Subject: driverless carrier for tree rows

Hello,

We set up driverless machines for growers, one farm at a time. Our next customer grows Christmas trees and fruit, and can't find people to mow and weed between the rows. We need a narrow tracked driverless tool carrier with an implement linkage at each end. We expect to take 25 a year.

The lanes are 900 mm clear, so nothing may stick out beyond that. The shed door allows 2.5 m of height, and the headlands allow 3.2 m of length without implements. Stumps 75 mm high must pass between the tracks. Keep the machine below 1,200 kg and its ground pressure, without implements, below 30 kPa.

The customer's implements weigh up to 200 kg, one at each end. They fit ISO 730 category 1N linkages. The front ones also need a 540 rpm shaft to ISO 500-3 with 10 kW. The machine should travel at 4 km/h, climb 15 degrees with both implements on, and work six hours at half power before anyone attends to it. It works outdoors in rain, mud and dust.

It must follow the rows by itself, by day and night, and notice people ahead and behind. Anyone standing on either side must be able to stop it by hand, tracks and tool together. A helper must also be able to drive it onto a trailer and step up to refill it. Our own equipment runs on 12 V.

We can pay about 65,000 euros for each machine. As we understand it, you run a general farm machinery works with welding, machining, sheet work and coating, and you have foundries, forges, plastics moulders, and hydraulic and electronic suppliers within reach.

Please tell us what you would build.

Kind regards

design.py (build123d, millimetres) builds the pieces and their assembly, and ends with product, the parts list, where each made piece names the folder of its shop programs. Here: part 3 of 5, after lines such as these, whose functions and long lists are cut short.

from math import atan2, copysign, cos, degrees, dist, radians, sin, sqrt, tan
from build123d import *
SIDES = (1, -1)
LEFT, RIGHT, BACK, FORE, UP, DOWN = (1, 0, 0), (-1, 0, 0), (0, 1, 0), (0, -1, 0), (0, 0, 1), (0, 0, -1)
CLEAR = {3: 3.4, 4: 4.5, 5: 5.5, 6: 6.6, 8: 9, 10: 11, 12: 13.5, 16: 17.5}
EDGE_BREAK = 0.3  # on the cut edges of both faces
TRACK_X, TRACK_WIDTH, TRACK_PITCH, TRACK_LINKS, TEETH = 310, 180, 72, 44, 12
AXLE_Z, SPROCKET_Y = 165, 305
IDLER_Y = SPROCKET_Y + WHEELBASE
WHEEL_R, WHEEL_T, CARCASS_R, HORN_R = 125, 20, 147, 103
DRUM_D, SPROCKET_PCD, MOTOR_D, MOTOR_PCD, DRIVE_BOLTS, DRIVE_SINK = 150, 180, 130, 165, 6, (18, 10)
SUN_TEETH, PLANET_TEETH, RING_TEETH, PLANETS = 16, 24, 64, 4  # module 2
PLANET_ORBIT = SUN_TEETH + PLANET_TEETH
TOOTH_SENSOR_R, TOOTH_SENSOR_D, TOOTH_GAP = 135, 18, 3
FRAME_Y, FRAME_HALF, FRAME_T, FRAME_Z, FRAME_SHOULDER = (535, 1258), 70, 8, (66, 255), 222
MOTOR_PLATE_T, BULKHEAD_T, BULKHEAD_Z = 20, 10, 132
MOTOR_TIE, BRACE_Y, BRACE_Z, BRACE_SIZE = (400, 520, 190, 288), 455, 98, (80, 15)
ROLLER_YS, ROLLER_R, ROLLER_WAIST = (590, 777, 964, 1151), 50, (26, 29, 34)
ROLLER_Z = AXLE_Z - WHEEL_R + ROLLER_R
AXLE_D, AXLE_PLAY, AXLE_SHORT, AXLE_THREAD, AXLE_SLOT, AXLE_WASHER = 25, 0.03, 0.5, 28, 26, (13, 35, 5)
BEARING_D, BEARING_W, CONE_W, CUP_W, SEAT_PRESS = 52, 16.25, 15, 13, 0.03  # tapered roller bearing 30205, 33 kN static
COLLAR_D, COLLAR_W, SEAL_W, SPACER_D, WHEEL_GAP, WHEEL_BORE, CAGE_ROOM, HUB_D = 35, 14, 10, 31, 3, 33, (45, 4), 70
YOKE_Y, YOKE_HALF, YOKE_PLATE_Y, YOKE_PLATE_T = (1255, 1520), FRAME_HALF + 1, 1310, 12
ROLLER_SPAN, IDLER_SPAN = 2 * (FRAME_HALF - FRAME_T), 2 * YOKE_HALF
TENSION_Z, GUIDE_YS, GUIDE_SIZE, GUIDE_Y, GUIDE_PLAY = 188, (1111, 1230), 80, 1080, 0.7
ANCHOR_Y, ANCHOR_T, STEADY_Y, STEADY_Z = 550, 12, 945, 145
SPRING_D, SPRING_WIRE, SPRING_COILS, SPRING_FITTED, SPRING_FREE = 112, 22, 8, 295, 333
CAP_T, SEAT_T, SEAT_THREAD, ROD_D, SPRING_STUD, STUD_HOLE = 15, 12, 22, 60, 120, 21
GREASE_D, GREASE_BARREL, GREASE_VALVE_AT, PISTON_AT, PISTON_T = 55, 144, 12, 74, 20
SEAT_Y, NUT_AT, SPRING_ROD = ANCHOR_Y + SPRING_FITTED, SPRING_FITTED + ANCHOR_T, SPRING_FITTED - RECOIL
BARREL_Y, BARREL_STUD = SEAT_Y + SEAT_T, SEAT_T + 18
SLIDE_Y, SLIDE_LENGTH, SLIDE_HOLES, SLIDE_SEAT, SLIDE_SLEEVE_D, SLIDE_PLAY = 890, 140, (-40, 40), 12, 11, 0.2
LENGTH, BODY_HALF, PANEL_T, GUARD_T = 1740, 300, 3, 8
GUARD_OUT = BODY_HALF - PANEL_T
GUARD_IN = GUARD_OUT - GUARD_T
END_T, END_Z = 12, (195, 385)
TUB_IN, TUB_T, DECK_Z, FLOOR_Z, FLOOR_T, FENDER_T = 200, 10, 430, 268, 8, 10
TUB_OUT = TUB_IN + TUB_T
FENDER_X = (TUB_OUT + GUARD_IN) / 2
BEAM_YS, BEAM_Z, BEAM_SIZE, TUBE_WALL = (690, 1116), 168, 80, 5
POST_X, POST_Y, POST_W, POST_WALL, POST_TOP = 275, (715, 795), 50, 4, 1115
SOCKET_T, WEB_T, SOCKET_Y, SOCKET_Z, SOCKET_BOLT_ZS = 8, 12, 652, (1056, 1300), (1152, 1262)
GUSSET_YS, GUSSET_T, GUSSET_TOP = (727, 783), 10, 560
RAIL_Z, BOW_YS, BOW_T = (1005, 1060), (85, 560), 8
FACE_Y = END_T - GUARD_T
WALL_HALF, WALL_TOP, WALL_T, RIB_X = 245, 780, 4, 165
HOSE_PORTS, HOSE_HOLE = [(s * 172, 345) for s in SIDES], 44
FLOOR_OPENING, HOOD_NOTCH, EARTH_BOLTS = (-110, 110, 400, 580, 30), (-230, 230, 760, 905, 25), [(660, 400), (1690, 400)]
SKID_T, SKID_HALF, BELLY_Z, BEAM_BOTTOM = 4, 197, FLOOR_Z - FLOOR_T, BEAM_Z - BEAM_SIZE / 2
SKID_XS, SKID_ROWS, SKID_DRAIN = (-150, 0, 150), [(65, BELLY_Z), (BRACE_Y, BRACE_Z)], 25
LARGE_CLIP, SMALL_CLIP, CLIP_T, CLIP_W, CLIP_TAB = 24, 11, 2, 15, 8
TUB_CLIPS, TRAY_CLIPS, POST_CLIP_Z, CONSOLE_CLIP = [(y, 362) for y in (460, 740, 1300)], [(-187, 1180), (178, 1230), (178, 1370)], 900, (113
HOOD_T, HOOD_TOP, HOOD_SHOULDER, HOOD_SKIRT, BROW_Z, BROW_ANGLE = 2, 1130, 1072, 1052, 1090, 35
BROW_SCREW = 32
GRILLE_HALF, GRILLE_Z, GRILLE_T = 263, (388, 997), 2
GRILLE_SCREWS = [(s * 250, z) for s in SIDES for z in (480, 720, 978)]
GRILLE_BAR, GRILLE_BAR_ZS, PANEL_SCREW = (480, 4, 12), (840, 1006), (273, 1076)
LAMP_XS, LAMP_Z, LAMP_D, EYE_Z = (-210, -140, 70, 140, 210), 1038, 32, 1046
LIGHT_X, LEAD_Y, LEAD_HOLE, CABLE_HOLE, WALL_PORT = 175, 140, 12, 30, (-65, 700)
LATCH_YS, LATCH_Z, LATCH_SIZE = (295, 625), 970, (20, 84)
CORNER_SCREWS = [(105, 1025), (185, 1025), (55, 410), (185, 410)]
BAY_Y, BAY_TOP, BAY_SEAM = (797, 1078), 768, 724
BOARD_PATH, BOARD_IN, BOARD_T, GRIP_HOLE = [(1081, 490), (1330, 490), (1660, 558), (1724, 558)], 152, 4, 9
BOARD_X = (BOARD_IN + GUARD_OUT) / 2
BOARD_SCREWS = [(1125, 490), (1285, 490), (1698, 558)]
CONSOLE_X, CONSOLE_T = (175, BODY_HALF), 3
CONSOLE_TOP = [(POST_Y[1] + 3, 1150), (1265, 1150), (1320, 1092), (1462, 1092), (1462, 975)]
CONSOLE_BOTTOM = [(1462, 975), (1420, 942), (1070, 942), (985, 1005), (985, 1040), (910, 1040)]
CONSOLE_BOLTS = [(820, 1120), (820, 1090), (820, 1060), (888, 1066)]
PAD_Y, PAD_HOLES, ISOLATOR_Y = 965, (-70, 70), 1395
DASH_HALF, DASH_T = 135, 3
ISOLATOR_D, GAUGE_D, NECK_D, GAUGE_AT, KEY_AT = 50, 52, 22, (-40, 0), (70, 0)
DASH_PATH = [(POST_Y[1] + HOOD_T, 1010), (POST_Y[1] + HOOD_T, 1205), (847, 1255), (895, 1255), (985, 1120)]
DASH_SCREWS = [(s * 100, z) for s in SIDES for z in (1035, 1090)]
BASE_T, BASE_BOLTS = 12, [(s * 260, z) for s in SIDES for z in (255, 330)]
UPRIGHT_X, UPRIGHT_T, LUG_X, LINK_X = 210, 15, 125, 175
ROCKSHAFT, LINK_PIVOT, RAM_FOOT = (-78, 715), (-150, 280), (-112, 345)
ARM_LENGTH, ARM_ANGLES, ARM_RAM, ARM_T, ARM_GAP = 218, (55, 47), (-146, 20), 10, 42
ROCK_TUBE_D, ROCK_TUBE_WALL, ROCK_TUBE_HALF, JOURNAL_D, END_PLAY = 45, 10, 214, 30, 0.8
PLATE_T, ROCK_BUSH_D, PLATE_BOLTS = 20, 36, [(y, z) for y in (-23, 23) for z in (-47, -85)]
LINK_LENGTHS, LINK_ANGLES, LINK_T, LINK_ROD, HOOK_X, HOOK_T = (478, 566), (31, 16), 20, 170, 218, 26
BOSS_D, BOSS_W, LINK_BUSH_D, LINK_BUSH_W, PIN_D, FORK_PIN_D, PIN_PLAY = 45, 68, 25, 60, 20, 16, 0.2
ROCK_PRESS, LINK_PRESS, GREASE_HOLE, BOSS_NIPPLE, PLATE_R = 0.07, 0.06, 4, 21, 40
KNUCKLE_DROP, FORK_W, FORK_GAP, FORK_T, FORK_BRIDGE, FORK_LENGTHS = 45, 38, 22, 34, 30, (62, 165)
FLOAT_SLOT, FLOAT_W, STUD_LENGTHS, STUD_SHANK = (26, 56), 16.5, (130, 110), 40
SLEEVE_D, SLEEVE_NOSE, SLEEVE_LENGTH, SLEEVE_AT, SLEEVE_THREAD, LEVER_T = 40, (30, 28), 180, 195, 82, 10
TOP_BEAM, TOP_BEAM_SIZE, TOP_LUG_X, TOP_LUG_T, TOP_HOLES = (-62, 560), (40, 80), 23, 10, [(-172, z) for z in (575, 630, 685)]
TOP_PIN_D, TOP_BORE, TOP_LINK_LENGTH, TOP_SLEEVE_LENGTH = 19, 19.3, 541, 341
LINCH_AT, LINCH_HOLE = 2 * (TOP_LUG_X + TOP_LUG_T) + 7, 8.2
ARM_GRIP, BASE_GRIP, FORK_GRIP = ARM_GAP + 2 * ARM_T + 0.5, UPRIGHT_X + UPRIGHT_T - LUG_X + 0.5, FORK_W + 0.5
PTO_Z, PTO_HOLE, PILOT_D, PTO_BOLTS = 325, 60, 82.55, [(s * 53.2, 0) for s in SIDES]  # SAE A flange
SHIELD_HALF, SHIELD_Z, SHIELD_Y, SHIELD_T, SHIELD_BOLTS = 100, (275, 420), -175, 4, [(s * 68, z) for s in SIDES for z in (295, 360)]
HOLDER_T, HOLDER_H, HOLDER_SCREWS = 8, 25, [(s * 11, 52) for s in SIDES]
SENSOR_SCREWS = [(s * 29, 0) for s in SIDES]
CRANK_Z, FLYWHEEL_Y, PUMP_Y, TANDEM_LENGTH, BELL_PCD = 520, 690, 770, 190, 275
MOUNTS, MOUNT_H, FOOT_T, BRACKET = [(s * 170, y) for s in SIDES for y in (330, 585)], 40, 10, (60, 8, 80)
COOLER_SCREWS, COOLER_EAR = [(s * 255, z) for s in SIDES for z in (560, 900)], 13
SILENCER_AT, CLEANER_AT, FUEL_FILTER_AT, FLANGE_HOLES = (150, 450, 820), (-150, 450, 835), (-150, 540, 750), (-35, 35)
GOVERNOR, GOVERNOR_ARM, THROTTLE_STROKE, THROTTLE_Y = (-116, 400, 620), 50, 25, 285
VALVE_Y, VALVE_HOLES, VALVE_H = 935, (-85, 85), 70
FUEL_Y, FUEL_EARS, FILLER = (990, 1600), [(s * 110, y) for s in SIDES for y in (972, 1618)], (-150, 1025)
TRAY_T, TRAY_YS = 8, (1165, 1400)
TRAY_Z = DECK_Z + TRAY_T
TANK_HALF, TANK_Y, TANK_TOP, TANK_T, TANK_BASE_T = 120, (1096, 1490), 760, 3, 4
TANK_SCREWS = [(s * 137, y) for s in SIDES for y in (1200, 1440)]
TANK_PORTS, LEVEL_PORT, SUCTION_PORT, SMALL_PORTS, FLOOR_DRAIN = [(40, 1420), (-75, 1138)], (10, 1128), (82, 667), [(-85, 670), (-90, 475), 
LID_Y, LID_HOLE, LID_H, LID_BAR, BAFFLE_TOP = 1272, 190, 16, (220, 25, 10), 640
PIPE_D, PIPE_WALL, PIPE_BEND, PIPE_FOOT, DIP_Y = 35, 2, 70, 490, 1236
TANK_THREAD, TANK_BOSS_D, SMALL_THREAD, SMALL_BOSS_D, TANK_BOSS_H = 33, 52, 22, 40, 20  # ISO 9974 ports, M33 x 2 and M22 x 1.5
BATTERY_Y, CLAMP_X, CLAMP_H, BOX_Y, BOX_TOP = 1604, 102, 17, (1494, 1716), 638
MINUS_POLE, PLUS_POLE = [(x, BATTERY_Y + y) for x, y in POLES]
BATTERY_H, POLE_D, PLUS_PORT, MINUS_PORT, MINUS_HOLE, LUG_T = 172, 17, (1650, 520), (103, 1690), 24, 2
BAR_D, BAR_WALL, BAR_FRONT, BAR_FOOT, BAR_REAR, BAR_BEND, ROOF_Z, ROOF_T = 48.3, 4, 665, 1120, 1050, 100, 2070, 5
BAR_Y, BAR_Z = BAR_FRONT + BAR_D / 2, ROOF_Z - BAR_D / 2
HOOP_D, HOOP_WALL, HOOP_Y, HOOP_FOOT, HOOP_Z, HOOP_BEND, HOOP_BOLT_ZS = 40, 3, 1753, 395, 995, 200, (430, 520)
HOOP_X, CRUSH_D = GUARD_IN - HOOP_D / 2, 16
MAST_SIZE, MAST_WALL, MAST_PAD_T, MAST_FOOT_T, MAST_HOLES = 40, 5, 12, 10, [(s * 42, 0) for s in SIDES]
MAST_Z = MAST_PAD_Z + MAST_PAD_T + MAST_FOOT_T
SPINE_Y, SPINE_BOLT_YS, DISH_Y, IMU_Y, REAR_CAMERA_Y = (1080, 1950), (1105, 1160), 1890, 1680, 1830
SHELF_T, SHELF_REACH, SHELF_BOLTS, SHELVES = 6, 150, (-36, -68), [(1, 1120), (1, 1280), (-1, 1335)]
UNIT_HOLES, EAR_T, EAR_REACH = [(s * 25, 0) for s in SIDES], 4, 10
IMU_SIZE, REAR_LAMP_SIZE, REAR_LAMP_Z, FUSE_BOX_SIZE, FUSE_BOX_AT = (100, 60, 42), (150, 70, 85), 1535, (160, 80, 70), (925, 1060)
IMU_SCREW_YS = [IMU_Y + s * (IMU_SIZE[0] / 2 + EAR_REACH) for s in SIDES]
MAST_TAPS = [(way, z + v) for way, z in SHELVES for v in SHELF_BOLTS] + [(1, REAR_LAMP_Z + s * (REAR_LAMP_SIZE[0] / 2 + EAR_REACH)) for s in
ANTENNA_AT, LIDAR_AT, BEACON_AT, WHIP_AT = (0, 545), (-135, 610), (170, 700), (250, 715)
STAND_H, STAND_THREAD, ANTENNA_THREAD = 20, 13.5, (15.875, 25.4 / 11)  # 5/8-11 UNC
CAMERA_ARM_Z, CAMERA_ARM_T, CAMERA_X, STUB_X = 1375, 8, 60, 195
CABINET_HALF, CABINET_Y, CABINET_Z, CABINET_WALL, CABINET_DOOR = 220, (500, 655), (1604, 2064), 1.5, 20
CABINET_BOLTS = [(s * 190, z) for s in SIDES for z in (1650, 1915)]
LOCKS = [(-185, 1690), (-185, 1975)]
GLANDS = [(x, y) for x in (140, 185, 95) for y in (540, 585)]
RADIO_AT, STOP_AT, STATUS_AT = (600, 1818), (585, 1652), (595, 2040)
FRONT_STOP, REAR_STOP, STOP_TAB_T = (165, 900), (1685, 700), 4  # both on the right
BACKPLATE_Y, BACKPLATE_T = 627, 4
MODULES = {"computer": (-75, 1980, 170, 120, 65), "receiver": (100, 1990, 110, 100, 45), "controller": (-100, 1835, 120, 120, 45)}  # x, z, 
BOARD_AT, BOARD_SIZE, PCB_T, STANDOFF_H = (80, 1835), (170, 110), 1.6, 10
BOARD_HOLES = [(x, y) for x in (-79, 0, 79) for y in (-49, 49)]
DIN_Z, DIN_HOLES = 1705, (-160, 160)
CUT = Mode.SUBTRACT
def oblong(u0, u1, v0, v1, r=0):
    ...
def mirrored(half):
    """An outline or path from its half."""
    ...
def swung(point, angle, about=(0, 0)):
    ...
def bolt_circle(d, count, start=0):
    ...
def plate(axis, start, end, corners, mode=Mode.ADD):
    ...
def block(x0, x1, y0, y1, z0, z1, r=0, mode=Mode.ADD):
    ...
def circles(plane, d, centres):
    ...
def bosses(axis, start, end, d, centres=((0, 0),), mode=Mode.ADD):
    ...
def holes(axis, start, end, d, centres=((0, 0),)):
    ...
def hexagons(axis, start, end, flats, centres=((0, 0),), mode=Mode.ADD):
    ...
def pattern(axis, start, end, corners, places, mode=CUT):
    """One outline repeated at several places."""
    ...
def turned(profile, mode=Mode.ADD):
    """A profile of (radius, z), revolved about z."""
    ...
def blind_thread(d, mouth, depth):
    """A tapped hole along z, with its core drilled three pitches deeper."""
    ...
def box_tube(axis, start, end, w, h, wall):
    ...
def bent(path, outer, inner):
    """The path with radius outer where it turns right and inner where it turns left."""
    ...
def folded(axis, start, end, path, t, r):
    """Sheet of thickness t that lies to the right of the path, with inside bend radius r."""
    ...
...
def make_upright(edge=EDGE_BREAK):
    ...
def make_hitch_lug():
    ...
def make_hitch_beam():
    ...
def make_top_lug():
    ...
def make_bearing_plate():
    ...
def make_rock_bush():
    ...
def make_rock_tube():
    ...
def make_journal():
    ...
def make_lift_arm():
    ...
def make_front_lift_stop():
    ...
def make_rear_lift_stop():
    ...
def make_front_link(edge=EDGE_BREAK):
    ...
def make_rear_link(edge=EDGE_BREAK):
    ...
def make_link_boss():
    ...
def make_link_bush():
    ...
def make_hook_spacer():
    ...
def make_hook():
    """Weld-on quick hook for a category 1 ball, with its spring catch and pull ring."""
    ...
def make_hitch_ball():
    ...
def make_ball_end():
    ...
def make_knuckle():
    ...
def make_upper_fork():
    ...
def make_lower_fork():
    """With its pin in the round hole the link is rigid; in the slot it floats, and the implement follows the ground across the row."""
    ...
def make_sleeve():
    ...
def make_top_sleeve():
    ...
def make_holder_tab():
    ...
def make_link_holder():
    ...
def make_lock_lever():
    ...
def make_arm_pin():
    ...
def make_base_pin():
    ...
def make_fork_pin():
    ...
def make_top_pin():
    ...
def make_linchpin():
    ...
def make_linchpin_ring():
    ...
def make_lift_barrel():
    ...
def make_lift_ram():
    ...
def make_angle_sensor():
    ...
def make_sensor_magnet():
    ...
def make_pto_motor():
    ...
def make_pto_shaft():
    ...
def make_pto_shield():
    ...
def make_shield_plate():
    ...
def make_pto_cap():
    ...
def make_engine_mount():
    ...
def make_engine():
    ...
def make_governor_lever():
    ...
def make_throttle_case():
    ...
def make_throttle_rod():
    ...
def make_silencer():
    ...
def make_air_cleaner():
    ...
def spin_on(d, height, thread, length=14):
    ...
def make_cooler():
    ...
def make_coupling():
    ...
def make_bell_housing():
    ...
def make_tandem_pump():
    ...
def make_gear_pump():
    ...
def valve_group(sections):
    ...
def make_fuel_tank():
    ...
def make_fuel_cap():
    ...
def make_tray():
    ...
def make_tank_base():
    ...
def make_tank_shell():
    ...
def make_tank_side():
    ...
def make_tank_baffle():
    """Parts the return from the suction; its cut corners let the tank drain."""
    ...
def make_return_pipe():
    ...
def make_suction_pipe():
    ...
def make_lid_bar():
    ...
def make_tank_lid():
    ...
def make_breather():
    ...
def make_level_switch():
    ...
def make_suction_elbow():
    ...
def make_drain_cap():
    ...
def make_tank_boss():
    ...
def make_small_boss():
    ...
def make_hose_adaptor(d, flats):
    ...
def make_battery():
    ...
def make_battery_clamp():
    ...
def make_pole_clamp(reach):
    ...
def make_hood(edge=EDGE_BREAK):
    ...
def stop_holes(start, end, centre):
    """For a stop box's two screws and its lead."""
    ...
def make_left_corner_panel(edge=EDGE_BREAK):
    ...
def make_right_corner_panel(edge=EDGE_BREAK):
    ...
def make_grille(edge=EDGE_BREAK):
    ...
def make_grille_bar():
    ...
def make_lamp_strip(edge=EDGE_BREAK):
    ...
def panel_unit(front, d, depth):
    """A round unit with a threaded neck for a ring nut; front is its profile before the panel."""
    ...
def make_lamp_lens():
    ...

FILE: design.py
def make_console_bottom(edge=EDGE_BREAK):
    with BuildPart() as part:
        folded("x", *CONSOLE_X, [(CONSOLE_BOTTOM[0][0] - 3.5, CONSOLE_BOTTOM[0][1] - 2.75), *CONSOLE_BOTTOM[1:]], CONSOLE_T, 4)
        block(CONSOLE_X[0] + 20, CONSOLE_X[1] - 15, 1095, 1400, 900, 950, 20, CUT)  # hand hole
        break_edges(part, edge)
    return part.part


def console_wall(front):
    plate("x", 0, CONSOLE_T, [(front, CONSOLE_TOP[0][1]), *[(*c, 7) for c in CONSOLE_TOP[1:] + CONSOLE_BOTTOM[1:-1]], (front, CONSOLE_BOTTOM[-1][1])])


def make_console_outer_wall(edge=EDGE_BREAK):
    with BuildPart() as part:
        console_wall(CONSOLE_TOP[0][0])
        holes("x", 0, CONSOLE_T, CLEAR[8], CONSOLE_BOLTS)
        break_edges(part, edge)
    return part.part


def make_console_inner_wall(edge=EDGE_BREAK):
    with BuildPart() as part:
        console_wall(CONSOLE_BOTTOM[-1][0])
        holes("x", 0, CONSOLE_T, CLEAR[6], [CONSOLE_CLIP])
        break_edges(part, edge)
    return part.part


def make_armrest_pad():
    with BuildPart() as part:
        block(-38, 38, -160, 160, 0, 32, 25)
        fillet(part.edges().group_by(Axis.Z)[-1], 10)
        holes("z", 0, 16, 8, [(0, y) for y in PAD_HOLES])
    return part.part


def make_dash_shell():
    with BuildPart() as part:
        folded("x", DASH_T - DASH_HALF, DASH_HALF - DASH_T, DASH_PATH, DASH_T, 4)
        holes("y", DASH_PATH[0][0], DASH_PATH[0][0] + DASH_T, CLEAR[6], DASH_SCREWS)
        extrude(circles(DASH_PANEL, GAUGE_D + 0.5, [GAUGE_AT]), -DASH_T, mode=CUT)
        extrude(circles(DASH_PANEL, NECK_D + 0.5, [KEY_AT]), -DASH_T, mode=CUT)
        extrude(circles(DASH_BROW, CLEAR[5], BUZZER_SCREWS), -DASH_T, mode=CUT)
    return part.part


def make_dash_side():
    with BuildPart() as part:
        plate("x", 0, DASH_T, [*bent(DASH_PATH, 7, 7), (900, DASH_PATH[0][1])])
    return part.part


# Roll bar, hoop and mast
BAR_PATH = [(s * POST_X, y, z) for s, leg in ((1, 1), (-1, -1)) for y, z in [(BAR_Y, BAR_FOOT), (BAR_Y, BAR_Z), (BAR_REAR, BAR_Z)][::leg]]
HOOP_PATH = [(x, 0, z) for x, z in mirrored([(HOOP_X, HOOP_FOOT), (HOOP_X, HOOP_Z)])]


def bent_tube(path, d, wall, radius):
    with BuildLine() as line:
        FilletPolyline(*path, radius=radius)
    with BuildSketch(Plane(path[0])) as section:
        Circle(d / 2)
        Circle(d / 2 - wall, mode=CUT)
    sweep(section.sketch, line.wire())


def make_roll_bar():
    with BuildPart() as part:
        bent_tube(BAR_PATH, BAR_D, BAR_WALL, BAR_BEND)
        holes("x", -BODY_HALF, BODY_HALF, CLEAR[12], [(BAR_Y, z) for z in SOCKET_BOLT_ZS])
    return part.part


def make_cabinet_bar(edge=EDGE_BREAK):
    with BuildPart() as part:
        plate("y", 0, BAR_FRONT - CABINET_Y[1], oblong(-POST_X - 5, POST_X + 5, -20, 20, 4))
        holes("y", 0, BAR_D, CLEAR[8], [(x, 0) for x, _ in CABINET_BOLTS[::2]])
        break_edges(part, edge)
    return part.part


def make_roof_plate(edge=EDGE_BREAK):
    with BuildPart() as part:
        plate("z", 0, ROOF_T, [(-190, 555, 20), (-50, 505, 20), (45, 505, 20), (60, 645, 20), (POST_X + 5, 645, 20), (POST_X + 5, 1000, 40), (200, 1060, 40), (45, 1060, 15), (30, 1185, 10),
                               (-30, 1185, 10), (-45, 1060, 15), (-200, 1060, 40), (-POST_X - 5, 1000, 40), (-POST_X - 5, 760, 20), (-190, 700, 20)])
        block(-215, 215, 790, 990, 0, ROOF_T, 40, CUT)
        holes("z", 0, ROOF_T, CLEAR[8], [ANTENNA_AT, *[(0, y) for y in SPINE_BOLT_YS]])
        holes("z", 0, ROOF_T, CLEAR[6], [swung(h, 0, at) for at in (LIDAR_AT, BEACON_AT) for h in UNIT_HOLES])
        holes("z", 0, ROOF_T, 5, [WHIP_AT])
        break_edges(part, edge)
    return part.part


def make_camera_arm():
    with BuildPart() as part:
        block(CAMERA_X - 35, POST_X - 12, -18, 18, -CAMERA_ARM_T, 0)
        fillet(part.edges().filter_by(Axis.Z).group_by(Axis.X)[0], 10)
        holes("z", -CAMERA_ARM_T, 0, BAR_D, [(POST_X, 0)])
        holes("z", -CAMERA_ARM_T, 0, CLEAR[8], [(CAMERA_X, 0)])
        holes("z", -CAMERA_ARM_T, 0, 8, [(STUB_X, 0)])
    return part.part


def make_hoop():
    with BuildPart() as part:
        bent_tube(HOOP_PATH, HOOP_D, HOOP_WALL, HOOP_BEND)
        holes("x", -BODY_HALF, BODY_HALF, CRUSH_D, [(0, z) for z in HOOP_BOLT_ZS])
    return part.part


def make_stop_tab():
    y, z = REAR_STOP
    with BuildPart() as part:
        plate("x", 0, STOP_TAB_T, [(y - 38, z - 38, 8), (HOOP_Y - HOOP_D / 2, z - 38), (HOOP_Y - HOOP_D / 2, z + 38), (y - 38, z + 38, 8)])
        stop_holes(0, STOP_TAB_T, REAR_STOP)
    return part.part


def make_crush_sleeve():
    return make_plain_ring(CLEAR[10], CRUSH_D, HOOP_D)


def mast_flange(t, hole):
    with BuildPart() as part:
        block(-60, 60, -28, 28, 0, t, 8)
        holes("z", 0, t, hole, MAST_HOLES)
    return part.part


def make_mast_pad():
    return mast_flange(MAST_PAD_T, 10)


def make_mast_foot():
    return mast_flange(MAST_FOOT_T, CLEAR[10])


def make_mast():
    with BuildPart() as part:
        box_tube("z", MAST_Z, ROOF_Z - MAST_SIZE, MAST_SIZE, MAST_SIZE, MAST_WALL)
        for way, z in MAST_TAPS:
            holes("y", *sorted((0, way * MAST_SIZE)), 5, [(0, z)])
    return part.part


def make_spine():
    with BuildPart() as part:
        box_tube("y", *SPINE_Y, MAST_SIZE, MAST_SIZE, MAST_WALL)
        holes("z", -MAST_SIZE, MAST_SIZE, CLEAR[8], [(0, y) for y in (*SPINE_BOLT_YS, REAR_CAMERA_Y, DISH_Y)])
        holes("z", 0, MAST_SIZE, 5, [(0, y) for y in IMU_SCREW_YS])
    return part.part


def make_sensor_shelf():
    with BuildPart() as part:
        folded("x", -42, 42, [(0, SHELF_BOLTS[1] - 13), (0, 0), (SHELF_REACH + 45, 0)], SHELF_T, 9)
        fillet(part.edges().filter_by(Axis.Z).group_by(Axis.Y)[-1], 15)
        holes("y", 0, SHELF_T, CLEAR[5], [(0, z) for z in SHELF_BOLTS])
        holes("z", -SHELF_T, 0, CLEAR[6], [(x, SHELF_REACH) for x, _ in UNIT_HOLES])
    return part.part


def stand_profile():
    r = ANTENNA_THREAD[0] / 2
    return [(0, 0), (14, 0), (14, STAND_H), (6.2, STAND_H), (6.2, STAND_H + 4), (r, STAND_H + 4), (r, STAND_H + 16), (r - 2, STAND_H + 18), (0, STAND_H + 18)]


def make_antenna_stand():
    with BuildPart() as part:  # 5/8-11 UNC stud
        turned(stand_profile())
        blind_thread(8, 0, STAND_THREAD)
    return part.part


# Sensors, lamps and cabinet
def antenna(profile):
    with BuildPart() as part:
        turned(profile)
        holes("z", 0, 21, ANTENNA_THREAD[0])
    return part.part


def make_front_antenna():
    return antenna([(0, 0), (13, 0), (13, 42), (40, 66), (76, 76), (76, 92, 7), (35, 102, 60), (0, 102)])


def make_rear_antenna():
    return antenna([(0, 0), (50, 0), (85, 22, 20), (100, 55), (125, 68), (125, 88, 10), (70, 132, 80), (0, 138)])


def make_lidar():
    with BuildPart() as part:
        turned([(0, 0), (52, 0), (52, 14), (43, 24), (43, 36), (0, 36)])
        turned([(0, 36), (20, 36), (20, 76), (43, 76), (43, 96, 5), (0, 96)])
        holes("z", 0, 12, 6, UNIT_HOLES)
    return part.part


def make_beacon():
    with BuildPart() as part:
        turned([(0, 0), (50, 0), (50, 30), (46, 32), (43, 118, 18), (0, 118)])
        holes("z", 0, 12, 6, UNIT_HOLES)
    return part.part


def aerial(d, height, stud):
    with BuildPart() as part:
        turned([(0, -stud), (stud / 2, -stud), (stud / 2, 0), (13, 0), (13, 18), (d / 2, 30), (d / 2, height), (0, height)])
    return part.part


def make_camera(grip):
    """It is aimed, then clamped by the nut on its stud."""
    with BuildPart() as part:
        turned([(0, -grip - 12), (4, -grip - 12), (4, 0), (12, 0), (12, 14), (0, 14)])
        plate("y", -30, 30, oblong(-28, 28, 12, 58, 8))
        bosses("y", -42, -30, 32, [(0, 35)])
    return part.part


def shelf_unit(w, front, back, height):
    with BuildPart() as part:
        block(-w / 2, w / 2, front, back, 0, height, 12)
        chamfer(part.edges().group_by(Axis.Z)[-1], 5)
        holes("z", 0, 12, 6, UNIT_HOLES)
    return part.part


def make_remote_control():
    with BuildPart() as part:
        add(shelf_unit(120, -100, 170, 45))
        bosses("z", 45, 58, 36, [(0, -40), (0, 110)])
        bosses("z", 58, 85, 12, [(0, -40), (0, 110)])
    return part.part


def eared_box(w, h, depth, screw, fins=0):
    """A sealed unit with a fixing ear at each end of its x."""
    with BuildPart() as part:
        block(-w / 2, w / 2, -h / 2, h / 2, 0, depth, 6)
        chamfer(part.edges().group_by(Axis.Z)[-1], 2)
        block(-w / 2 - EAR_REACH - 7, w / 2 + EAR_REACH + 7, -12, 12, 0, EAR_T, 4)
        holes("z", 0, EAR_T, CLEAR[screw], [(s * (w / 2 + EAR_REACH), 0) for s in SIDES])
        if fins:
            pattern("z", depth - 12, depth, oblong(-4, 4, -h / 2, h / 2), [(14 * (k - (fins - 1) / 2), 0) for k in range(fins)])
    return part.part


def wall_box(w, h, depth):
    """A unit on the cabinet's side, screwed on from inside."""
    with BuildPart() as part:
        block(-w / 2, w / 2, -h / 2, h / 2, 0, depth, 6)
        fillet(part.edges().group_by(Axis.Z)[-1], 3)
        holes("z", 0, 12, 6, [(y, x) for x, y in UNIT_HOLES])
    return part.part


def make_stop_button():
    with BuildPart() as part:
        turned([(0, 0), (14, 0), (14, 14), (21, 16), (21, 30, 7), (0, 32)])
    return part.part

def make_cabinet():
    (front, back), (low, high), t = CABINET_Y, CABINET_Z, CABINET_WALL
    with BuildPart() as part:
        plate("y", front, back, oblong(-CABINET_HALF, CABINET_HALF, low, high, 3))
        block(t - CABINET_HALF, CABINET_HALF - t, front + t, back - t, low + t, high - t, mode=CUT)
        plate("y", front, front + t, oblong(14 - CABINET_HALF, CABINET_HALF - 14, low + 14, high - 14, 5), CUT)
        block(70, 210, 515, 610, low, low + 5)  # gland plate
        holes("z", low, low + 5, 25, GLANDS)
        bosses("y", BACKPLATE_Y + BACKPLATE_T, back, 20, CABINET_BOLTS)
        holes("y", BACKPLATE_Y, back, 8, CABINET_BOLTS)
        holes("x", CABINET_HALF - t, CABINET_HALF, CLEAR[6], [(y, z + v) for y, z in (RADIO_AT, STOP_AT) for v, _ in UNIT_HOLES])
        holes("x", CABINET_HALF - t, CABINET_HALF, NECK_D + 0.5, [RADIO_AT, STOP_AT, STATUS_AT])
    return part.part


def make_cabinet_door():
    (low, high), t = CABINET_Z, CABINET_WALL
    with BuildPart() as part:
        plate("y", -CABINET_DOOR, 0, oblong(-CABINET_HALF, CABINET_HALF, low, high, 3))
        plate("y", t - CABINET_DOOR, 0, oblong(t - CABINET_HALF, CABINET_HALF - t, low + t, high - t, 1.5), CUT)
        holes("y", -CABINET_DOOR, 0, 20, LOCKS)
    return part.part


def make_cabinet_lock():
    with BuildPart() as part:
        block(-14, 14, -18, 18, 0, 5, 5)
        bosses("z", -16, 0, 20)
        holes("z", 1, 5, 16)
        block(-1.5, 1.5, -6, 6, 1, 5)
    return part.part


def make_gland():
    with BuildPart() as part:
        turned([(0, -8), (12.5, -8), (12.5, 0), (14, 0), (14, 28, 4), (0, 28)])
        hexagons("z", 0, 6, 29)
        holes("z", -8, 28, 17)
    return part.part


def module_screws():
    return [(x + s * (w / 2 + EAR_REACH), z) for x, z, w, _, _ in MODULES.values() for s in SIDES]


def make_backplate():
    with BuildPart() as part:
        plate("y", 0, BACKPLATE_T, oblong(17 - CABINET_HALF, CABINET_HALF - 17, CABINET_Z[0] + 20, CABINET_Z[1] - 18, 5))
        holes("y", 0, BACKPLATE_T, CLEAR[8], CABINET_BOLTS)
        holes("y", 0, BACKPLATE_T, 4, module_screws() + [(x, DIN_Z) for x in DIN_HOLES])
        holes("y", 0, BACKPLATE_T, 3, [swung(h, 0, BOARD_AT) for h in BOARD_HOLES])
    return part.part


def make_din_rail():
    with BuildPart() as part:  # EN 60715, 35 x 7.5
        plate("x", -170, 170, mirrored([(13.5, 0), (13.5, 6.5), (17.5, 6.5), (17.5, 7.5), (12.5, 7.5), (12.5, 1)]))
        holes("z", 0, 1, CLEAR[4], [(x, 0) for x in DIN_HOLES])
    return part.part


def rail_unit(w, depth):
    with BuildPart() as part:
        plate("x", -w / 2, w / 2, mirrored([(17, 4), (45, 4), (45, depth - 25), (28, depth - 25), (28, depth)]))
        plate("x", -w / 2, w / 2, mirrored([(17.6, 4), (17, 6.4), (17.6, 6.4), (17.6, 7.5)]), CUT)
    return part.part


def make_standoff():
    with BuildPart() as part:
        hexagons("z", 0, STANDOFF_H, 5.5)
        bosses("z", -5, 0, 3)
        holes("z", 3, STANDOFF_H, 3)
    return part.part


def make_valve_board():
    w, h = BOARD_SIZE
    with BuildPart() as part:
        block(-w / 2, w / 2, -h / 2, h / 2, 0, PCB_T)
        holes("z", 0, PCB_T, 3.2, BOARD_HOLES)
    return part.part


if __name__ == "__main__":
    HERE = Location()
    DRIVES = [seat(s * TRACK_X, SPROCKET_Y, AXLE_Z, (s, 0, 0)) for s in SIDES]
    PLANET_SEATS = [drive * Pos(*c, 31) for drive in DRIVES for c in bolt_circle(2 * PLANET_ORBIT, PLANETS)]
    UNITS = [Pos(s * TRACK_X, 0, 0) for s in SIDES]
    WHEELS = [(s * TRACK_X, y, ROLLER_Z, ROLLER_SPAN) for s in SIDES for y in ROLLER_YS] + [(s * TRACK_X, IDLER_Y, AXLE_Z, IDLER_SPAN) for s in SIDES]
    WHEEL_MIDS = [seat(x, y, z, LEFT) for x, y, z, _ in WHEELS]
    WHEEL_ENDS = [seat(x + s * span / 2, y, z, (-s, 0, 0)) for x, y, z, span in WHEELS for s in SIDES]
    ROLLER_ENDS, IDLER_ENDS = WHEEL_ENDS[:16], WHEEL_ENDS[16:]
    TENSIONERS = [seat(s * TRACK_X, 0, TENSION_Z, BACK) * Rot(0, 0, 90 - 90 * s) for s in SIDES]
    HITCHES = [HERE, Pos(0, LENGTH, 0) * Rot(0, 0, 180)]
    HALVES = [(k, hitch, s) for k, hitch in enumerate(HITCHES) for s in SIDES]
    ROCK_ENDS = [hitch * Plane((s * (UPRIGHT_X + UPRIGHT_T), *ROCKSHAFT), x_dir=(0, s, 0), z_dir=(s, 0, 0)).location for _, hitch, s in HALVES]
    LINKS = [hitch * Pos(s * LINK_X, *LINK_PIVOT) * Rot(-LINK_ANGLES[k], 0, 0) for k, hitch, s in HALVES]
    HOOK_SEATS = [link * Pos(s * (HOOK_X - LINK_X), -LINK_LENGTHS[k], 0) for link, (k, _, s) in zip(LINKS, HALVES)]
    RAMS = [hitch * aimed(s * LINK_X, RAM_FOOT, RAM_HEADS[k]) * Rot(0, 0, 90 - 90 * s) for k, hitch, s in HALVES]
    LOWER_FORKS = [hitch * aimed(s * LINK_X, ROD_FEET[k], ARM_TIPS[k]) * Rot(0, 0, 90 - 90 * s) for k, hitch, s in HALVES]
    KNUCKLES = [rod * Pos(0, 0, ROD_LENGTHS[k]) for rod, (k, _, _) in zip(LOWER_FORKS, HALVES)]
    SLEEVES = [rod * Pos(0, 0, SLEEVE_AT + (ROD_LENGTHS[k] - ROD_LENGTHS[0]) / 2) for rod, (k, _, _) in zip(LOWER_FORKS, HALVES)]
    UPPER_FORKS = [knuckle * Pos(0, 0, -KNUCKLE_DROP) * Rot(180, 0, 90 * s) for knuckle, (_, _, s) in zip(KNUCKLES, HALVES)]
    ARM_PINS = [hitch * seat(s * (LINK_X + ARM_GAP / 2 + ARM_T), *at, (-s, 0, 0)) for k, hitch, s in HALVES for at in (ARM_TIPS[k], RAM_HEADS[k])]
    BASE_PINS = [hitch * seat(s * (UPRIGHT_X + UPRIGHT_T), *at, (-s, 0, 0)) for _, hitch, s in HALVES for at in (LINK_PIVOT, RAM_FOOT)]
    FORK_PINS = [place * seat(FORK_W / 2, 0, 0, RIGHT) for place in LOWER_FORKS + UPPER_FORKS]
    TOP_PINS = [hitch * seat(TOP_LUG_X + TOP_LUG_T, *at, RIGHT) for hitch, at in zip(HITCHES, TOP_HOLES[::2])]
    TOP_LINK = HITCHES[1] * Pos(0, *TOP_HOLES[2])
    TOP_SLEEVE = TOP_LINK * Pos(0, 0, -(TOP_LINK_LENGTH + TOP_SLEEVE_LENGTH) / 2)
    HOLDER = HITCHES[1] * Pos(0, TOP_HOLES[2][0], TOP_BEAM[1] - TOP_BEAM_SIZE[1] / 2 - HOLDER_T)
    BELL = seat(0, FLYWHEEL_Y, CRANK_Z, BACK)
    THROTTLE = Pos(GOVERNOR[0] + 6, THROTTLE_Y, GOVERNOR[2] + GOVERNOR_ARM)
    VALVES = [Pos(s * FENDER_X, VALVE_Y, DECK_Z) * Rot(0, 0, 90 - 90 * s) for s in SIDES]
    PORTS = [*[seat(x, y, TANK_TOP) for x, y in TANK_PORTS], *[seat(x, TANK_Y[0], z, FORE) for x, z in (SUCTION_PORT, *SMALL_PORTS)], seat(*LEVEL_PORT, TANK_TOP)]
    CLAMPS = [Pos(s * CLAMP_X, BATTERY_Y, TRAY_Z) * Rot(0, 0, 90 - 90 * s) for s in SIDES]
    LATCHES = [Plane((s * BODY_HALF, y, LATCH_Z), x_dir=(0, s, 0), z_dir=(s, 0, 0)).location for s in SIDES for y in LATCH_YS]
    LIGHTS = [Pos(s * LIGHT_X, BOW_YS[0], HOOD_TOP) for s in SIDES]
    PADS = [Pos(CONSOLE_MID + 20, PAD_Y + 25, CONSOLE_TOP[0][1]), Pos(25 - POST_X, PAD_Y, CONSOLE_TOP[0][1])]
    SHELF_SEATS = [Pos(0, HOOP_Y + way * MAST_SIZE / 2, z) * Rot(0, 0, 90 - 90 * way) for way, z in SHELVES]
    SHELF_TOPS = [shelf * Pos(0, SHELF_REACH, 0) for shelf in SHELF_SEATS]
    LIDARS = [Pos(*LIDAR_AT, ROOF_Z + ROOF_T), SHELF_TOPS[1]]
    STANDS = [Pos(*ANTENNA_AT, ROOF_Z + ROOF_T), Pos(0, DISH_Y, ROOF_Z)]
    FUSE_BOX = seat(4 - POST_X, *FUSE_BOX_AT, LEFT)
    REAR_LAMP = seat(0, HOOP_Y + MAST_SIZE / 2, REAR_LAMP_Z, BACK) * Rot(0, 0, 90)
    IMU = Pos(0, IMU_Y, ROOF_Z) * Rot(0, 0, 90)
    BACKPLATE = seat(0, BACKPLATE_Y, 0, FORE)
    LAMPS = [seat(x, FACE_Y - PANEL_T, z, FORE) for x, z in [*[(x, LAMP_Z) for x in LAMP_XS], (0, EYE_Z)]]
    GAUGE, KEY = DASH_PANEL.location * Pos(*GAUGE_AT), DASH_PANEL.location * Pos(*KEY_AT)
    ISOLATOR, STATUS = Pos(CONSOLE_MID + 15, ISOLATOR_Y, CONSOLE_TOP[2][1]), seat(CABINET_HALF, *STATUS_AT, LEFT)
    EARTHS = [seat(TUB_IN, y, z, RIGHT) for y, z in EARTH_BOLTS]
    STOPS = [seat(CABINET_HALF, *STOP_AT, LEFT), seat(-BODY_HALF, *FRONT_STOP, RIGHT), seat(-HOOP_X - STOP_TAB_T / 2, *REAR_STOP, RIGHT)]
    CLIPS = [Plane(origin, x_dir=loop, z_dir=face).location for origin, loop, face in (
        *[((TUB_IN, y, z), DOWN, RIGHT) for y, z in TUB_CLIPS], *[((-TUB_IN, y, z), DOWN, LEFT) for y, z in TUB_CLIPS[:2]],
        *[((s * POST_X, POST_Y[1], POST_CLIP_Z), (-s, 0, 0), BACK) for s in SIDES], *[((x, y, TRAY_Z), (-x, 0, 0), UP) for x, y in TRAY_CLIPS])]
    ARM_CLIP = Plane((CONSOLE_X[0], *CONSOLE_CLIP), x_dir=DOWN, z_dir=LEFT).location
    FLIP = Rot(180, 0, 0)

    def both(inner, t):
        """A plate's places on the left and on the right, its inner face that far from the middle."""
        return [Pos(inner, 0, 0), Pos(-inner - t, 0, 0)]

    def outside(x, spots):
        return [seat(s * x, y, z, (s, 0, 0)) for s in SIDES for y, z in spots]

    def at(places, piece, shift=HERE):
        return [place * shift * piece for place in places]

    def spread(places, spots, z=0):
        return [place * Pos(x, y, z) for place in places for x, y in spots]

    def up(z):
        return Pos(0, 0, z)

    assembly = Compound(children=[
        Pos(0, 0, FLOOR_Z) * make_tub_floor(),  # Tub floor-1
        *at(both(TUB_IN, TUB_T), make_tub_side()),  # Tub side
        *at([HERE, Pos(0, LENGTH - END_T, 0)], make_end_plate()),  # End plate
        *at([hitch * seat(x, END_T, z, BACK) for hitch in HITCHES for x, z in BASE_BOLTS], make_plain_nut(16)),  # End nut
        up(FLOOR_Z) * make_edge_trim(FLOOR_OPENING, FLOOR_T),  # Floor trim-1
        *at(EARTHS, make_plain_ring(8.4, 18, LUG_T)),  # Earth lug
        *at(EARTHS, make_hex_bolt(8, 12), up(LUG_T)),  # Earth bolt
        *at([Pos(0, y, BEAM_Z) for y in BEAM_YS], make_cross_beam()),  # Cross beam
        *at([Pos(s * FENDER_X, 0, 0) for s in SIDES], make_fender()),  # Fender
        *at(both(GUARD_IN, GUARD_T), make_front_guard()),  # Front guard
        *at(both(GUARD_IN, GUARD_T), make_rear_guard()),  # Rear guard
        *at(both(GUARD_OUT, 10), make_corner_bumper()),  # Corner bumper
        *at([Pos(s * BOARD_X, y, z - BOARD_T) * Rot(0, 0, 90 - 90 * s) for s in SIDES for y, z in BOARD_SCREWS], make_board_bearer()),  # Board bearer
        *at([Pos(copysign(TUB_IN, x), y, DECK_Z) * Rot(180, 0, 180 if x > 0 else 0) for x, y in MOUNTS], make_engine_bracket()),  # Engine bracket
        Pos(0, FACE_Y, 0) * make_front_frame(),  # Front frame-1
        *at(both(GUARD_IN, GUARD_T), make_hood_rail()),  # Hood rail
        *at([Pos(0, y, 0) for y in BOW_YS], make_hood_bow()),  # Hood bow
        *at([Pos(s * POST_X, sum(POST_Y) / 2, DECK_Z) for s in SIDES], make_post()),  # Post
        *at([Pos(0, y, 0) * Rot(0, 0, 90 - 90 * s) for s in SIDES for y in GUSSET_YS], make_post_gusset()),  # Post gusset
        *at([Pos(s * POST_X, 0, 0) * cheek for s in SIDES for cheek in both(POST_W / 2, SOCKET_T)], make_socket_cheek()),  # Socket cheek
        *at([Pos(s * POST_X, SOCKET_Y, SOCKET_Z[1] - 68) for s in SIDES], make_socket_web()),  # Socket web
        Pos(0, LENGTH - END_T, 0) * make_rear_wall(),  # Rear wall-1
        *at([Pos(s * RIB_X, LENGTH - END_T, 0) for s in SIDES], make_wall_rib()),  # Wall rib
        Pos(BODY_HALF, 0, 0) * make_console_bracket(),  # Console bracket-1
        Pos(-POST_X, 0, 0) * make_armrest_bracket(),  # Armrest bracket-1
        PADS[1] * Pos(-25, 0, 0) * make_armrest_shelf(),  # Armrest shelf-1
        HERE * make_skid_plate(),  # Skid plate-1
        *at([Pos(x, y, z - SKID_T) for y, z in SKID_ROWS[:1] for x in SKID_XS], make_button_screw(8, 12), FLIP),  # Skid screw
        *at([Pos(x, y, z - SKID_T) for y, z in SKID_ROWS[1:] for x in SKID_XS], make_sunk_screw(6, 16), FLIP),  # Brace screw
        *at([*CLIPS[:-2], ARM_CLIP], make_clip(LARGE_CLIP)),  # Large clip
        *at(CLIPS[-2:], make_clip(SMALL_CLIP)),  # Small clip
        *at(CLIPS, make_button_screw(6, 10), up(CLIP_T)),  # Clip screw

        UNITS[0] * make_left_side_frame(),  # Left side frame-1
        UNITS[1] * make_right_side_frame(),  # Right side frame-1
        *at(both(TRACK_X - FRAME_HALF, FRAME_T), make_frame_wall()),  # Frame wall
        *at(spread(UNITS, [(0, y) for y in GUIDE_YS]), make_guide_bulkhead()),  # Guide bulkhead
        *at(UNITS, make_anchor_bulkhead(), Pos(0, ANCHOR_Y - ANCHOR_T, 0)),  # Anchor bulkhead
        *at(UNITS, make_barrel_bulkhead(), Pos(0, STEADY_Y, 0)),  # Barrel bulkhead
        *at([unit * place for unit, s in zip(UNITS, SIDES) for place in shoulder_seats(s)], make_hex_bolt(8, 12)),  # Frame bolt
        Pos(TRACK_X - FRAME_HALF - MOTOR_PLATE_T, SPROCKET_Y, AXLE_Z) * make_left_motor_plate(),  # Left motor plate-1
        Pos(FRAME_HALF - TRACK_X, SPROCKET_Y, AXLE_Z) * make_right_motor_plate(),  # Right motor plate-1
        *at(both(TUB_OUT, TUB_T), make_motor_tie()),  # Motor tie
        Pos(0, BRACE_Y, BRACE_Z) * make_motor_brace(),  # Motor brace-1
        *at(UNITS, make_track(), Pos(0, SPROCKET_Y, AXLE_Z)),  # Track
        *at(DRIVES, make_drive_housing()),  # Drive housing
        *at(DRIVES, make_drive_rotor()),  # Drive rotor
        *at(DRIVES, make_drive_brake()),  # Drive brake
        *at(PLANET_SEATS, make_plain_ring(18.1, 2 * PLANET_TEETH, 33)),  # Drive planet
        *at([drive * up(z) for drive in DRIVES for z in (-18, 5)], make_plain_ring(100, 125.1, 13)),  # Drive bearing
        *at(DRIVES, make_plain_ring(100, 125.1, 18), up(-48)),  # Drive face seal
        *at(DRIVES, make_drive_hub()),  # Drive hub
        *at(spread(DRIVES, bolt_circle(MOTOR_PCD, DRIVE_BOLTS), DRIVE_SINK[1] - FRAME_HALF - MOTOR_PLATE_T), make_cap_screw(10, 25), FLIP),  # Drive screw
        *at(DRIVES, make_sprocket()),  # Sprocket
        *at(spread(DRIVES, bolt_circle(SPROCKET_PCD, DRIVE_BOLTS), WHEEL_T / 2), make_cap_screw(10, 35)),  # Sprocket screw
        *at(DRIVES, make_tooth_sensor(), Pos(TOOTH_SENSOR_R, 0, -FRAME_HALF - MOTOR_PLATE_T) * FLIP),  # Tooth sensor
        *at(WHEEL_MIDS[:8], make_roller()),  # Roller
        *at(WHEEL_MIDS[:8], make_roller_axle()),  # Roller axle
        *at(ROLLER_ENDS, make_plain_ring(30, 50, 6.95), up(10)),  # Roller seal
        *at(WHEEL_MIDS[8:], make_idler_hub()),  # Idler hub
        *at(WHEEL_MIDS[8:], make_idler_disc()),  # Idler disc
        *at(WHEEL_MIDS[8:], make_idler_axle()),  # Idler axle
        *at(WHEEL_MIDS[8:], make_bearing_spacer()),  # Bearing spacer
        *at(IDLER_ENDS, make_bearing_cone(), up(COLLAR_W)),  # Bearing inner ring
        *at(IDLER_ENDS, make_bearing_cup(), up(COLLAR_W)),  # Bearing outer ring
        *at(IDLER_ENDS, make_plain_ring(COLLAR_D, BEARING_D, SEAL_W), up(WHEEL_GAP + 0.5)),  # Wheel seal
        *at(IDLER_ENDS, make_seal_collar()),  # Seal collar
        *at(WHEEL_ENDS, make_plain_ring(*AXLE_WASHER), up(-FRAME_T) * FLIP),  # Axle washer
        *at(WHEEL_ENDS, make_hex_bolt(12, 30), up(-FRAME_T - AXLE_WASHER[2]) * FLIP),  # Axle bolt
        *at(UNITS, make_left_yoke_cheek()),  # Left yoke cheek
        *at(UNITS, make_right_yoke_cheek()),  # Right yoke cheek
        *at(UNITS, make_yoke_plate(), Pos(0, YOKE_PLATE_Y, 0)),  # Yoke plate
        *at(UNITS, make_guide_tube(), Pos(0, GUIDE_Y, TENSION_Z)),  # Guide tube
        *at(UNITS, make_guide_cap(), Pos(0, GUIDE_Y, TENSION_Z)),  # Guide cap
        *at(TENSIONERS, make_plain_ring(SPRING_D - 2 * SPRING_WIRE, SPRING_D, SPRING_FITTED), up(ANCHOR_Y)),  # Recoil spring
        *at(TENSIONERS, make_spring_rod(), up(SEAT_Y) * FLIP),  # Spring rod
        *at(TENSIONERS, make_threaded_rod(16, SPRING_STUD), up(SEAT_Y - SPRING_ROD + SEAT_THREAD)),  # Spring stud
        *at(TENSIONERS, make_spring_seat(), up(SEAT_Y)),  # Spring seat
        *at(TENSIONERS, make_lock_nut(16), up(SEAT_Y - NUT_AT) * FLIP),  # Spring nut
        *at(TENSIONERS, make_grease_barrel(), up(BARREL_Y)),  # Grease barrel
        *at(TENSIONERS, make_grease_valve(), up(BARREL_Y + GREASE_VALVE_AT)),  # Grease valve
        *at(TENSIONERS, make_grease_ram(), up(BARREL_Y)),  # Grease ram
        *at(TENSIONERS, make_hex_bolt(12, 30), up(GUIDE_Y)),  # Anchor bolt
        *at(UNITS, make_top_slide(), Pos(0, SLIDE_Y, FRAME_Z[1])),  # Top slide
        *at(spread(UNITS, [(0, SLIDE_Y + y) for y in SLIDE_HOLES], FRAME_Z[1]), make_plain_ring(8.4, SLIDE_SLEEVE_D - 0.1, SLIDE_SEAT)),  # Slide sleeve
        *at(spread(UNITS, [(0, SLIDE_Y + y) for y in SLIDE_HOLES], FRAME_Z[1] + SLIDE_SEAT), make_cap_screw(8, 20)),  # Slide screw

        *at(HITCHES, make_hitch_base()),  # Hitch base
        *at([hitch * seat(x, -BASE_T, z, FORE) for hitch in HITCHES for x, z in BASE_BOLTS], make_hex_bolt(16, 40)),  # Base bolt
        *at([hitch * seat(x, -BASE_T, z, FORE) for hitch in HITCHES for x, z in HOSE_PORTS], make_grommet(HOSE_HOLE, BASE_T + END_T)),  # Hose grommet
        *at([hitch * side for hitch in HITCHES for side in both(UPRIGHT_X, UPRIGHT_T)], make_upright()),  # Upright
        *at([hitch * side for hitch in HITCHES for side in both(LUG_X, UPRIGHT_T)], make_hitch_lug()),  # Hitch lug
        *at([HITCHES[0] * side for side in both(UPRIGHT_X - UPRIGHT_T, UPRIGHT_T)], make_front_lift_stop()),  # Front lift stop
        *at([HITCHES[1] * side for side in both(UPRIGHT_X - UPRIGHT_T, UPRIGHT_T)], make_rear_lift_stop()),  # Rear lift stop
        *at(HITCHES, make_hitch_beam(), Pos(0, *TOP_BEAM)),  # Hitch beam
        *at([hitch * side for hitch in HITCHES for side in both(TOP_LUG_X, TOP_LUG_T)], make_top_lug()),  # Top lug
        *at(ROCK_ENDS, make_bearing_plate()),  # Bearing plate
        *at(ROCK_ENDS, make_rock_bush()),  # Rock bush
        *at([*[end * seat(0, PLATE_R, PLATE_T / 2, BACK) for end in ROCK_ENDS], *[link * seat(BOSS_NIPPLE, -BOSS_D / 2, 0, FORE) for link in LINKS]], make_grease_nipple()),  # Grease nipple
        *at(spread(ROCK_ENDS, PLATE_BOLTS, PLATE_T), make_hex_bolt(10, 35)),  # Plate bolt
        *at(ROCK_ENDS[1:3], make_angle_sensor(), up(PLATE_T)),  # Angle sensor
        *at(ROCK_ENDS[1:3], make_sensor_magnet(), up(PLATE_T - END_PLAY)),  # Sensor magnet
        *at(spread(ROCK_ENDS[1:3], SENSOR_SCREWS, PLATE_T + 5), make_cap_screw(5, 16)),  # Sensor screw
        *at(HITCHES, make_rock_tube(), Pos(0, *ROCKSHAFT)),  # Rock tube
        *at([hitch * seat(s * ROCK_TUBE_HALF, *ROCKSHAFT, (s, 0, 0)) for _, hitch, s in HALVES], make_journal()),  # Journal
        *at([hitch * Pos(s * LINK_X, *ROCKSHAFT) * Rot(-ARM_ANGLES[k], 0, 0) * side for k, hitch, s in HALVES for side in both(ARM_GAP / 2, ARM_T)], make_lift_arm()),  # Lift arm
        *at(LINKS[:2], make_front_link()),  # Front link
        *at(LINKS[2:], make_rear_link()),  # Rear link
        *at(LINKS, make_link_boss(), seat(0, 0, 0, LEFT)),  # Link boss
        *at(LINKS, make_link_bush(), seat(0, 0, 0, LEFT)),  # Link bush
        *at([link * Pos(s * LINK_T, -LINK_LENGTHS[k], 0) for link, (k, _, s) in zip(LINKS, HALVES)], make_hook_spacer()),  # Hook spacer
        *at(HOOK_SEATS, make_hook()),  # Hook
        *at(HOOK_SEATS[2:], make_hitch_ball()),  # Hitch ball
        *at(RAMS, make_lift_barrel()),  # Lift barrel
        *at([ram * up(RAM_SHIFTS[k]) for ram, (k, _, _) in zip(RAMS, HALVES)], make_lift_ram()),  # Lift ram
        *at(KNUCKLES, make_knuckle()),  # Knuckle
        *at(UPPER_FORKS, make_upper_fork()),  # Upper fork
        *at(LOWER_FORKS, make_lower_fork()),  # Lower fork
        *at(UPPER_FORKS, make_weld_end(STUD_LENGTHS[0]), up(FORK_LENGTHS[0] - FORK_BRIDGE + 2) * FLIP),  # Upper stud
        *at(LOWER_FORKS, make_threaded_rod(20, STUD_LENGTHS[1]), up(FORK_LENGTHS[1] - FORK_BRIDGE + 2) * FLIP),  # Lower stud
        *at(SLEEVES, make_sleeve()),  # Sleeve
        TOP_SLEEVE * make_top_sleeve(),  # Top sleeve-1
        *at([*[sleeve * Rot(0, 0, -60) for sleeve in SLEEVES], TOP_SLEEVE * Rot(0, 0, 90)], make_lock_lever()),  # Lock lever
        TOP_LINK * FLIP * make_ball_end(),  # Upper ball end-1
        TOP_LINK * up(-TOP_LINK_LENGTH) * make_ball_end(),  # Ball end-1
        HOLDER * make_holder_tab(),  # Holder tab-1
        HOLDER * make_link_holder(),  # Link holder-1
        *at(spread([HOLDER], HOLDER_SCREWS, HOLDER_T), make_cap_screw(6, 16)),  # Holder screw
        *at(ARM_PINS, make_arm_pin()),  # Arm pin
        *at(ARM_PINS, make_lock_nut(12), up(ARM_GRIP)),  # Arm nut
        *at(BASE_PINS, make_base_pin()),  # Base pin
        *at(BASE_PINS, make_lock_nut(12), up(BASE_GRIP)),  # Base nut
        *at(FORK_PINS, make_fork_pin()),  # Fork pin
        *at(FORK_PINS, make_lock_nut(12), up(FORK_GRIP)),  # Fork nut
        *at(TOP_PINS, make_top_pin()),  # Top pin
        *at(TOP_PINS, make_linchpin(), up(LINCH_AT)),  # Linchpin
        *at(TOP_PINS, make_linchpin_ring(), up(LINCH_AT)),  # Linchpin ring
        Pos(0, END_T, PTO_Z) * make_pto_motor(),  # PTO motor-1
        Pos(0, END_T, PTO_Z) * make_pto_shaft(),  # PTO shaft-1
        *at([seat(x, END_T + 14, PTO_Z, BACK) for x, _ in PTO_BOLTS], make_cap_screw(10, 25)),  # PTO screw
        seat(0, -BASE_T, PTO_Z, FORE) * make_pto_cap(),  # PTO cap-1
        HERE * make_pto_shield(),  # PTO shield-1
        Pos(0, -BASE_T, 0) * make_shield_plate(),  # Shield plate-1
        *at([seat(x, -BASE_T - SHIELD_T, z, FORE) for x, z in SHIELD_BOLTS], make_hex_bolt(8, 12)),  # Shield bolt
        HITCHES[1] * seat(0, -BASE_T, PTO_Z, FORE) * make_round_plug(PTO_HOLE + 8, 4),  # Base plug-1

        *at([Pos(*spot, DECK_Z) for spot in MOUNTS], make_engine_mount()),  # Engine mount
        *at([Pos(*spot, DECK_Z - BRACKET[1]) for spot in MOUNTS], make_lock_nut(10), FLIP),  # Mount nut
        HERE * make_engine(),  # Engine-1
        *at([Pos(*spot, DECK_Z + MOUNT_H + FOOT_T) for spot in MOUNTS], make_hex_bolt(10, 20)),  # Mount bolt
        Pos(*GOVERNOR) * make_governor_lever(),  # Governor lever-1
        THROTTLE * make_throttle_case(),  # Throttle case-1
        THROTTLE * make_throttle_rod(),  # Throttle rod-1
        *at([THROTTLE * seat(-4, 0, s * 28, RIGHT) for s in SIDES], make_cap_screw(6, 16)),  # Throttle screw
        Pos(*SILENCER_AT) * make_silencer(),  # Silencer-1
        Pos(*CLEANER_AT) * make_air_cleaner(),  # Air cleaner-1
        *at([Pos(x, y + v, z + 8) for x, y, z in (SILENCER_AT, CLEANER_AT) for v in FLANGE_HOLES], make_cap_screw(8, 20)),  # Manifold screw
        Pos(*FUEL_FILTER_AT) * FLIP * spin_on(68, 100, 16),  # Fuel filter-1
        Pos(0, END_T, 0) * make_cooler(),  # Cooler-1

        *at([seat(x, END_T + COOLER_EAR, z, BACK) for x, z in COOLER_SCREWS], make_cap_screw(6, 20)),  # Cooler screw
        BELL * up(-5) * make_coupling(),  # Coupling-1
        *at(spread([BELL], bolt_circle(150, 3, -90), 5), make_cap_screw(8, 25)),  # Coupling screw
        BELL * make_bell_housing(),  # Bell housing-1
        *at(spread([BELL], bolt_circle(BELL_PCD, 4, 45), 12), make_cap_screw(10, 30)),  # Bell screw
        Pos(0, PUMP_Y, CRANK_Z) * make_tandem_pump(),  # Tandem pump-1
        Pos(0, PUMP_Y + TANDEM_LENGTH, CRANK_Z) * make_gear_pump(),  # Gear pump-1
        *at(spread([seat(0, PUMP_Y, CRANK_Z, BACK), seat(0, PUMP_Y + TANDEM_LENGTH, CRANK_Z, BACK) * Rot(0, 0, 90)], PTO_BOLTS, 14), make_cap_screw(10, 30)),  # Pump screw
        VALVES[0] * valve_group((-50, 0, 50)),  # Tool valves-1
        VALVES[1] * valve_group((-50,)),  # Drive valves-1
        *at(spread(VALVES, [(0, y) for y in VALVE_HOLES], VALVE_H), make_cap_screw(8, 80)),  # Valve screw
        VALVES[1] * Pos(-5, 25, VALVE_H) * spin_on(76, 140, 20),  # Pressure filter-1
        up(FLOOR_Z) * make_fuel_tank(),  # Fuel tank-1
        Pos(*FILLER, BAY_TOP + 22) * make_fuel_cap(),  # Fuel cap-1
        *at(spread([HERE], FUEL_EARS, FLOOR_Z + 8), make_hex_bolt(8, 16)),  # Fuel tank bolt
        up(DECK_Z) * make_tray(),  # Tray-1
        *at([Pos(s * FENDER_X, y, TRAY_Z) for s in SIDES for y in TRAY_YS], make_hex_bolt(8, 20)),  # Tray bolt
        up(TRAY_Z) * make_tank_base(),  # Tank base-1
        HERE * make_tank_shell(),  # Tank shell-1
        *at(both(TANK_HALF - TANK_T, TANK_T), make_tank_side()),  # Tank side
        Pos(0, LID_Y, 0) * make_tank_baffle(),  # Tank baffle-1
        Pos(*TANK_PORTS[0], PIPE_FOOT) * make_return_pipe(),  # Return pipe-1
        HERE * make_suction_pipe(),  # Suction pipe-1
        Pos(0, LID_Y, TANK_TOP - TANK_T) * make_lid_bar(),  # Lid bar-1
        Pos(0, LID_Y, TANK_TOP) * make_tank_lid(),  # Tank lid-1
        Pos(0, LID_Y, TANK_TOP + LID_H) * make_hex_bolt(10, 30),  # Lid bolt-1
        *at(PORTS[:3], make_tank_boss()),  # Tank boss
        *at(PORTS[3:], make_small_boss()),  # Small boss
        PORTS[0] * up(TANK_BOSS_H) * spin_on(92, 105, TANK_THREAD, 18),  # Return filter-1
        PORTS[1] * up(TANK_BOSS_H) * make_breather(),  # Breather cap-1
        PORTS[2] * up(TANK_BOSS_H) * make_suction_elbow(),  # Suction adaptor-1
        *at([*[port * up(TANK_BOSS_H) for port in PORTS[3:6]], Pos(*FLOOR_DRAIN, FLOOR_Z)], make_hose_adaptor(SMALL_THREAD, 27)),  # Small adaptor
        Pos(*FLOOR_DRAIN, BELLY_Z) * FLIP * make_drain_cap(),  # Drain cap-1
        PORTS[6] * up(TANK_BOSS_H) * make_level_switch(),  # Level switch-1
        *at(spread([HERE], TANK_SCREWS, TRAY_Z + TANK_BASE_T), make_cap_screw(8, 12)),  # Tank screw
        Pos(0, BATTERY_Y, TRAY_Z) * make_battery(),  # Battery-1
        *at(CLAMPS, make_battery_clamp()),  # Battery clamp
        *at(CLAMPS, make_cap_screw(8, 25), up(CLAMP_H)),  # Clamp screw
        Pos(*PLUS_POLE, TRAY_Z + BATTERY_H) * make_pole_clamp(70),  # Main fuse-1
        Pos(*MINUS_POLE, TRAY_Z + BATTERY_H) * make_pole_clamp(15),  # Minus clamp-1
        Pos(*MINUS_PORT, TRAY_Z) * make_grommet(MINUS_HOLE, TRAY_T),  # Tray grommet-1

        HERE * make_hood(),  # Hood-1
        *at([Pos(s * LIGHT_X, BOW_YS[1], HOOD_TOP) for s in SIDES], make_button_screw(8, 10)),  # Hood screw
        HERE * make_left_corner_panel(),  # Left corner panel-1
        HERE * make_right_corner_panel(),  # Right corner panel-1
        *at(outside(BODY_HALF, CORNER_SCREWS), make_button_screw(6, 10)),  # Corner screw
        *at([seat(x, FACE_Y - PANEL_T, z, FORE) for x, z in mirrored([PANEL_SCREW])], make_button_screw(6, 10)),  # Panel screw
        Pos(0, FACE_Y, 0) * make_grille(),  # Grille-1
        *at([seat(x, FACE_Y - GRILLE_T, z, FORE) for x, z in GRILLE_SCREWS], make_button_screw(6, 10)),  # Grille screw
        HERE * make_lamp_strip(),  # Lamp strip-1
        *at([Pos(0, FACE_Y - t - GRILLE_BAR[1] / 2, z) for t, z in zip((GRILLE_T, PANEL_T), GRILLE_BAR_ZS)], make_grille_bar()),  # Grille bar
        *at([BROW.location * Pos(x, -BROW_SCREW, 0) for x in LAMP_XS], make_button_screw(5, 12)),  # Brow screw
        *at([BROW.location * Pos(x, -BROW_SCREW, -HOOD_T - PANEL_T) for x in LAMP_XS], make_lock_nut(5), FLIP),  # Brow nut
        *at(LAMPS[:-1], panel_unit([(23, 0), (23, 22), (18, 22), (18, 18), (0, 18)], LAMP_D, 20)),  # Round lamp
        *at(LAMPS[:-1], make_lamp_lens(), up(18)),  # Lamp lens
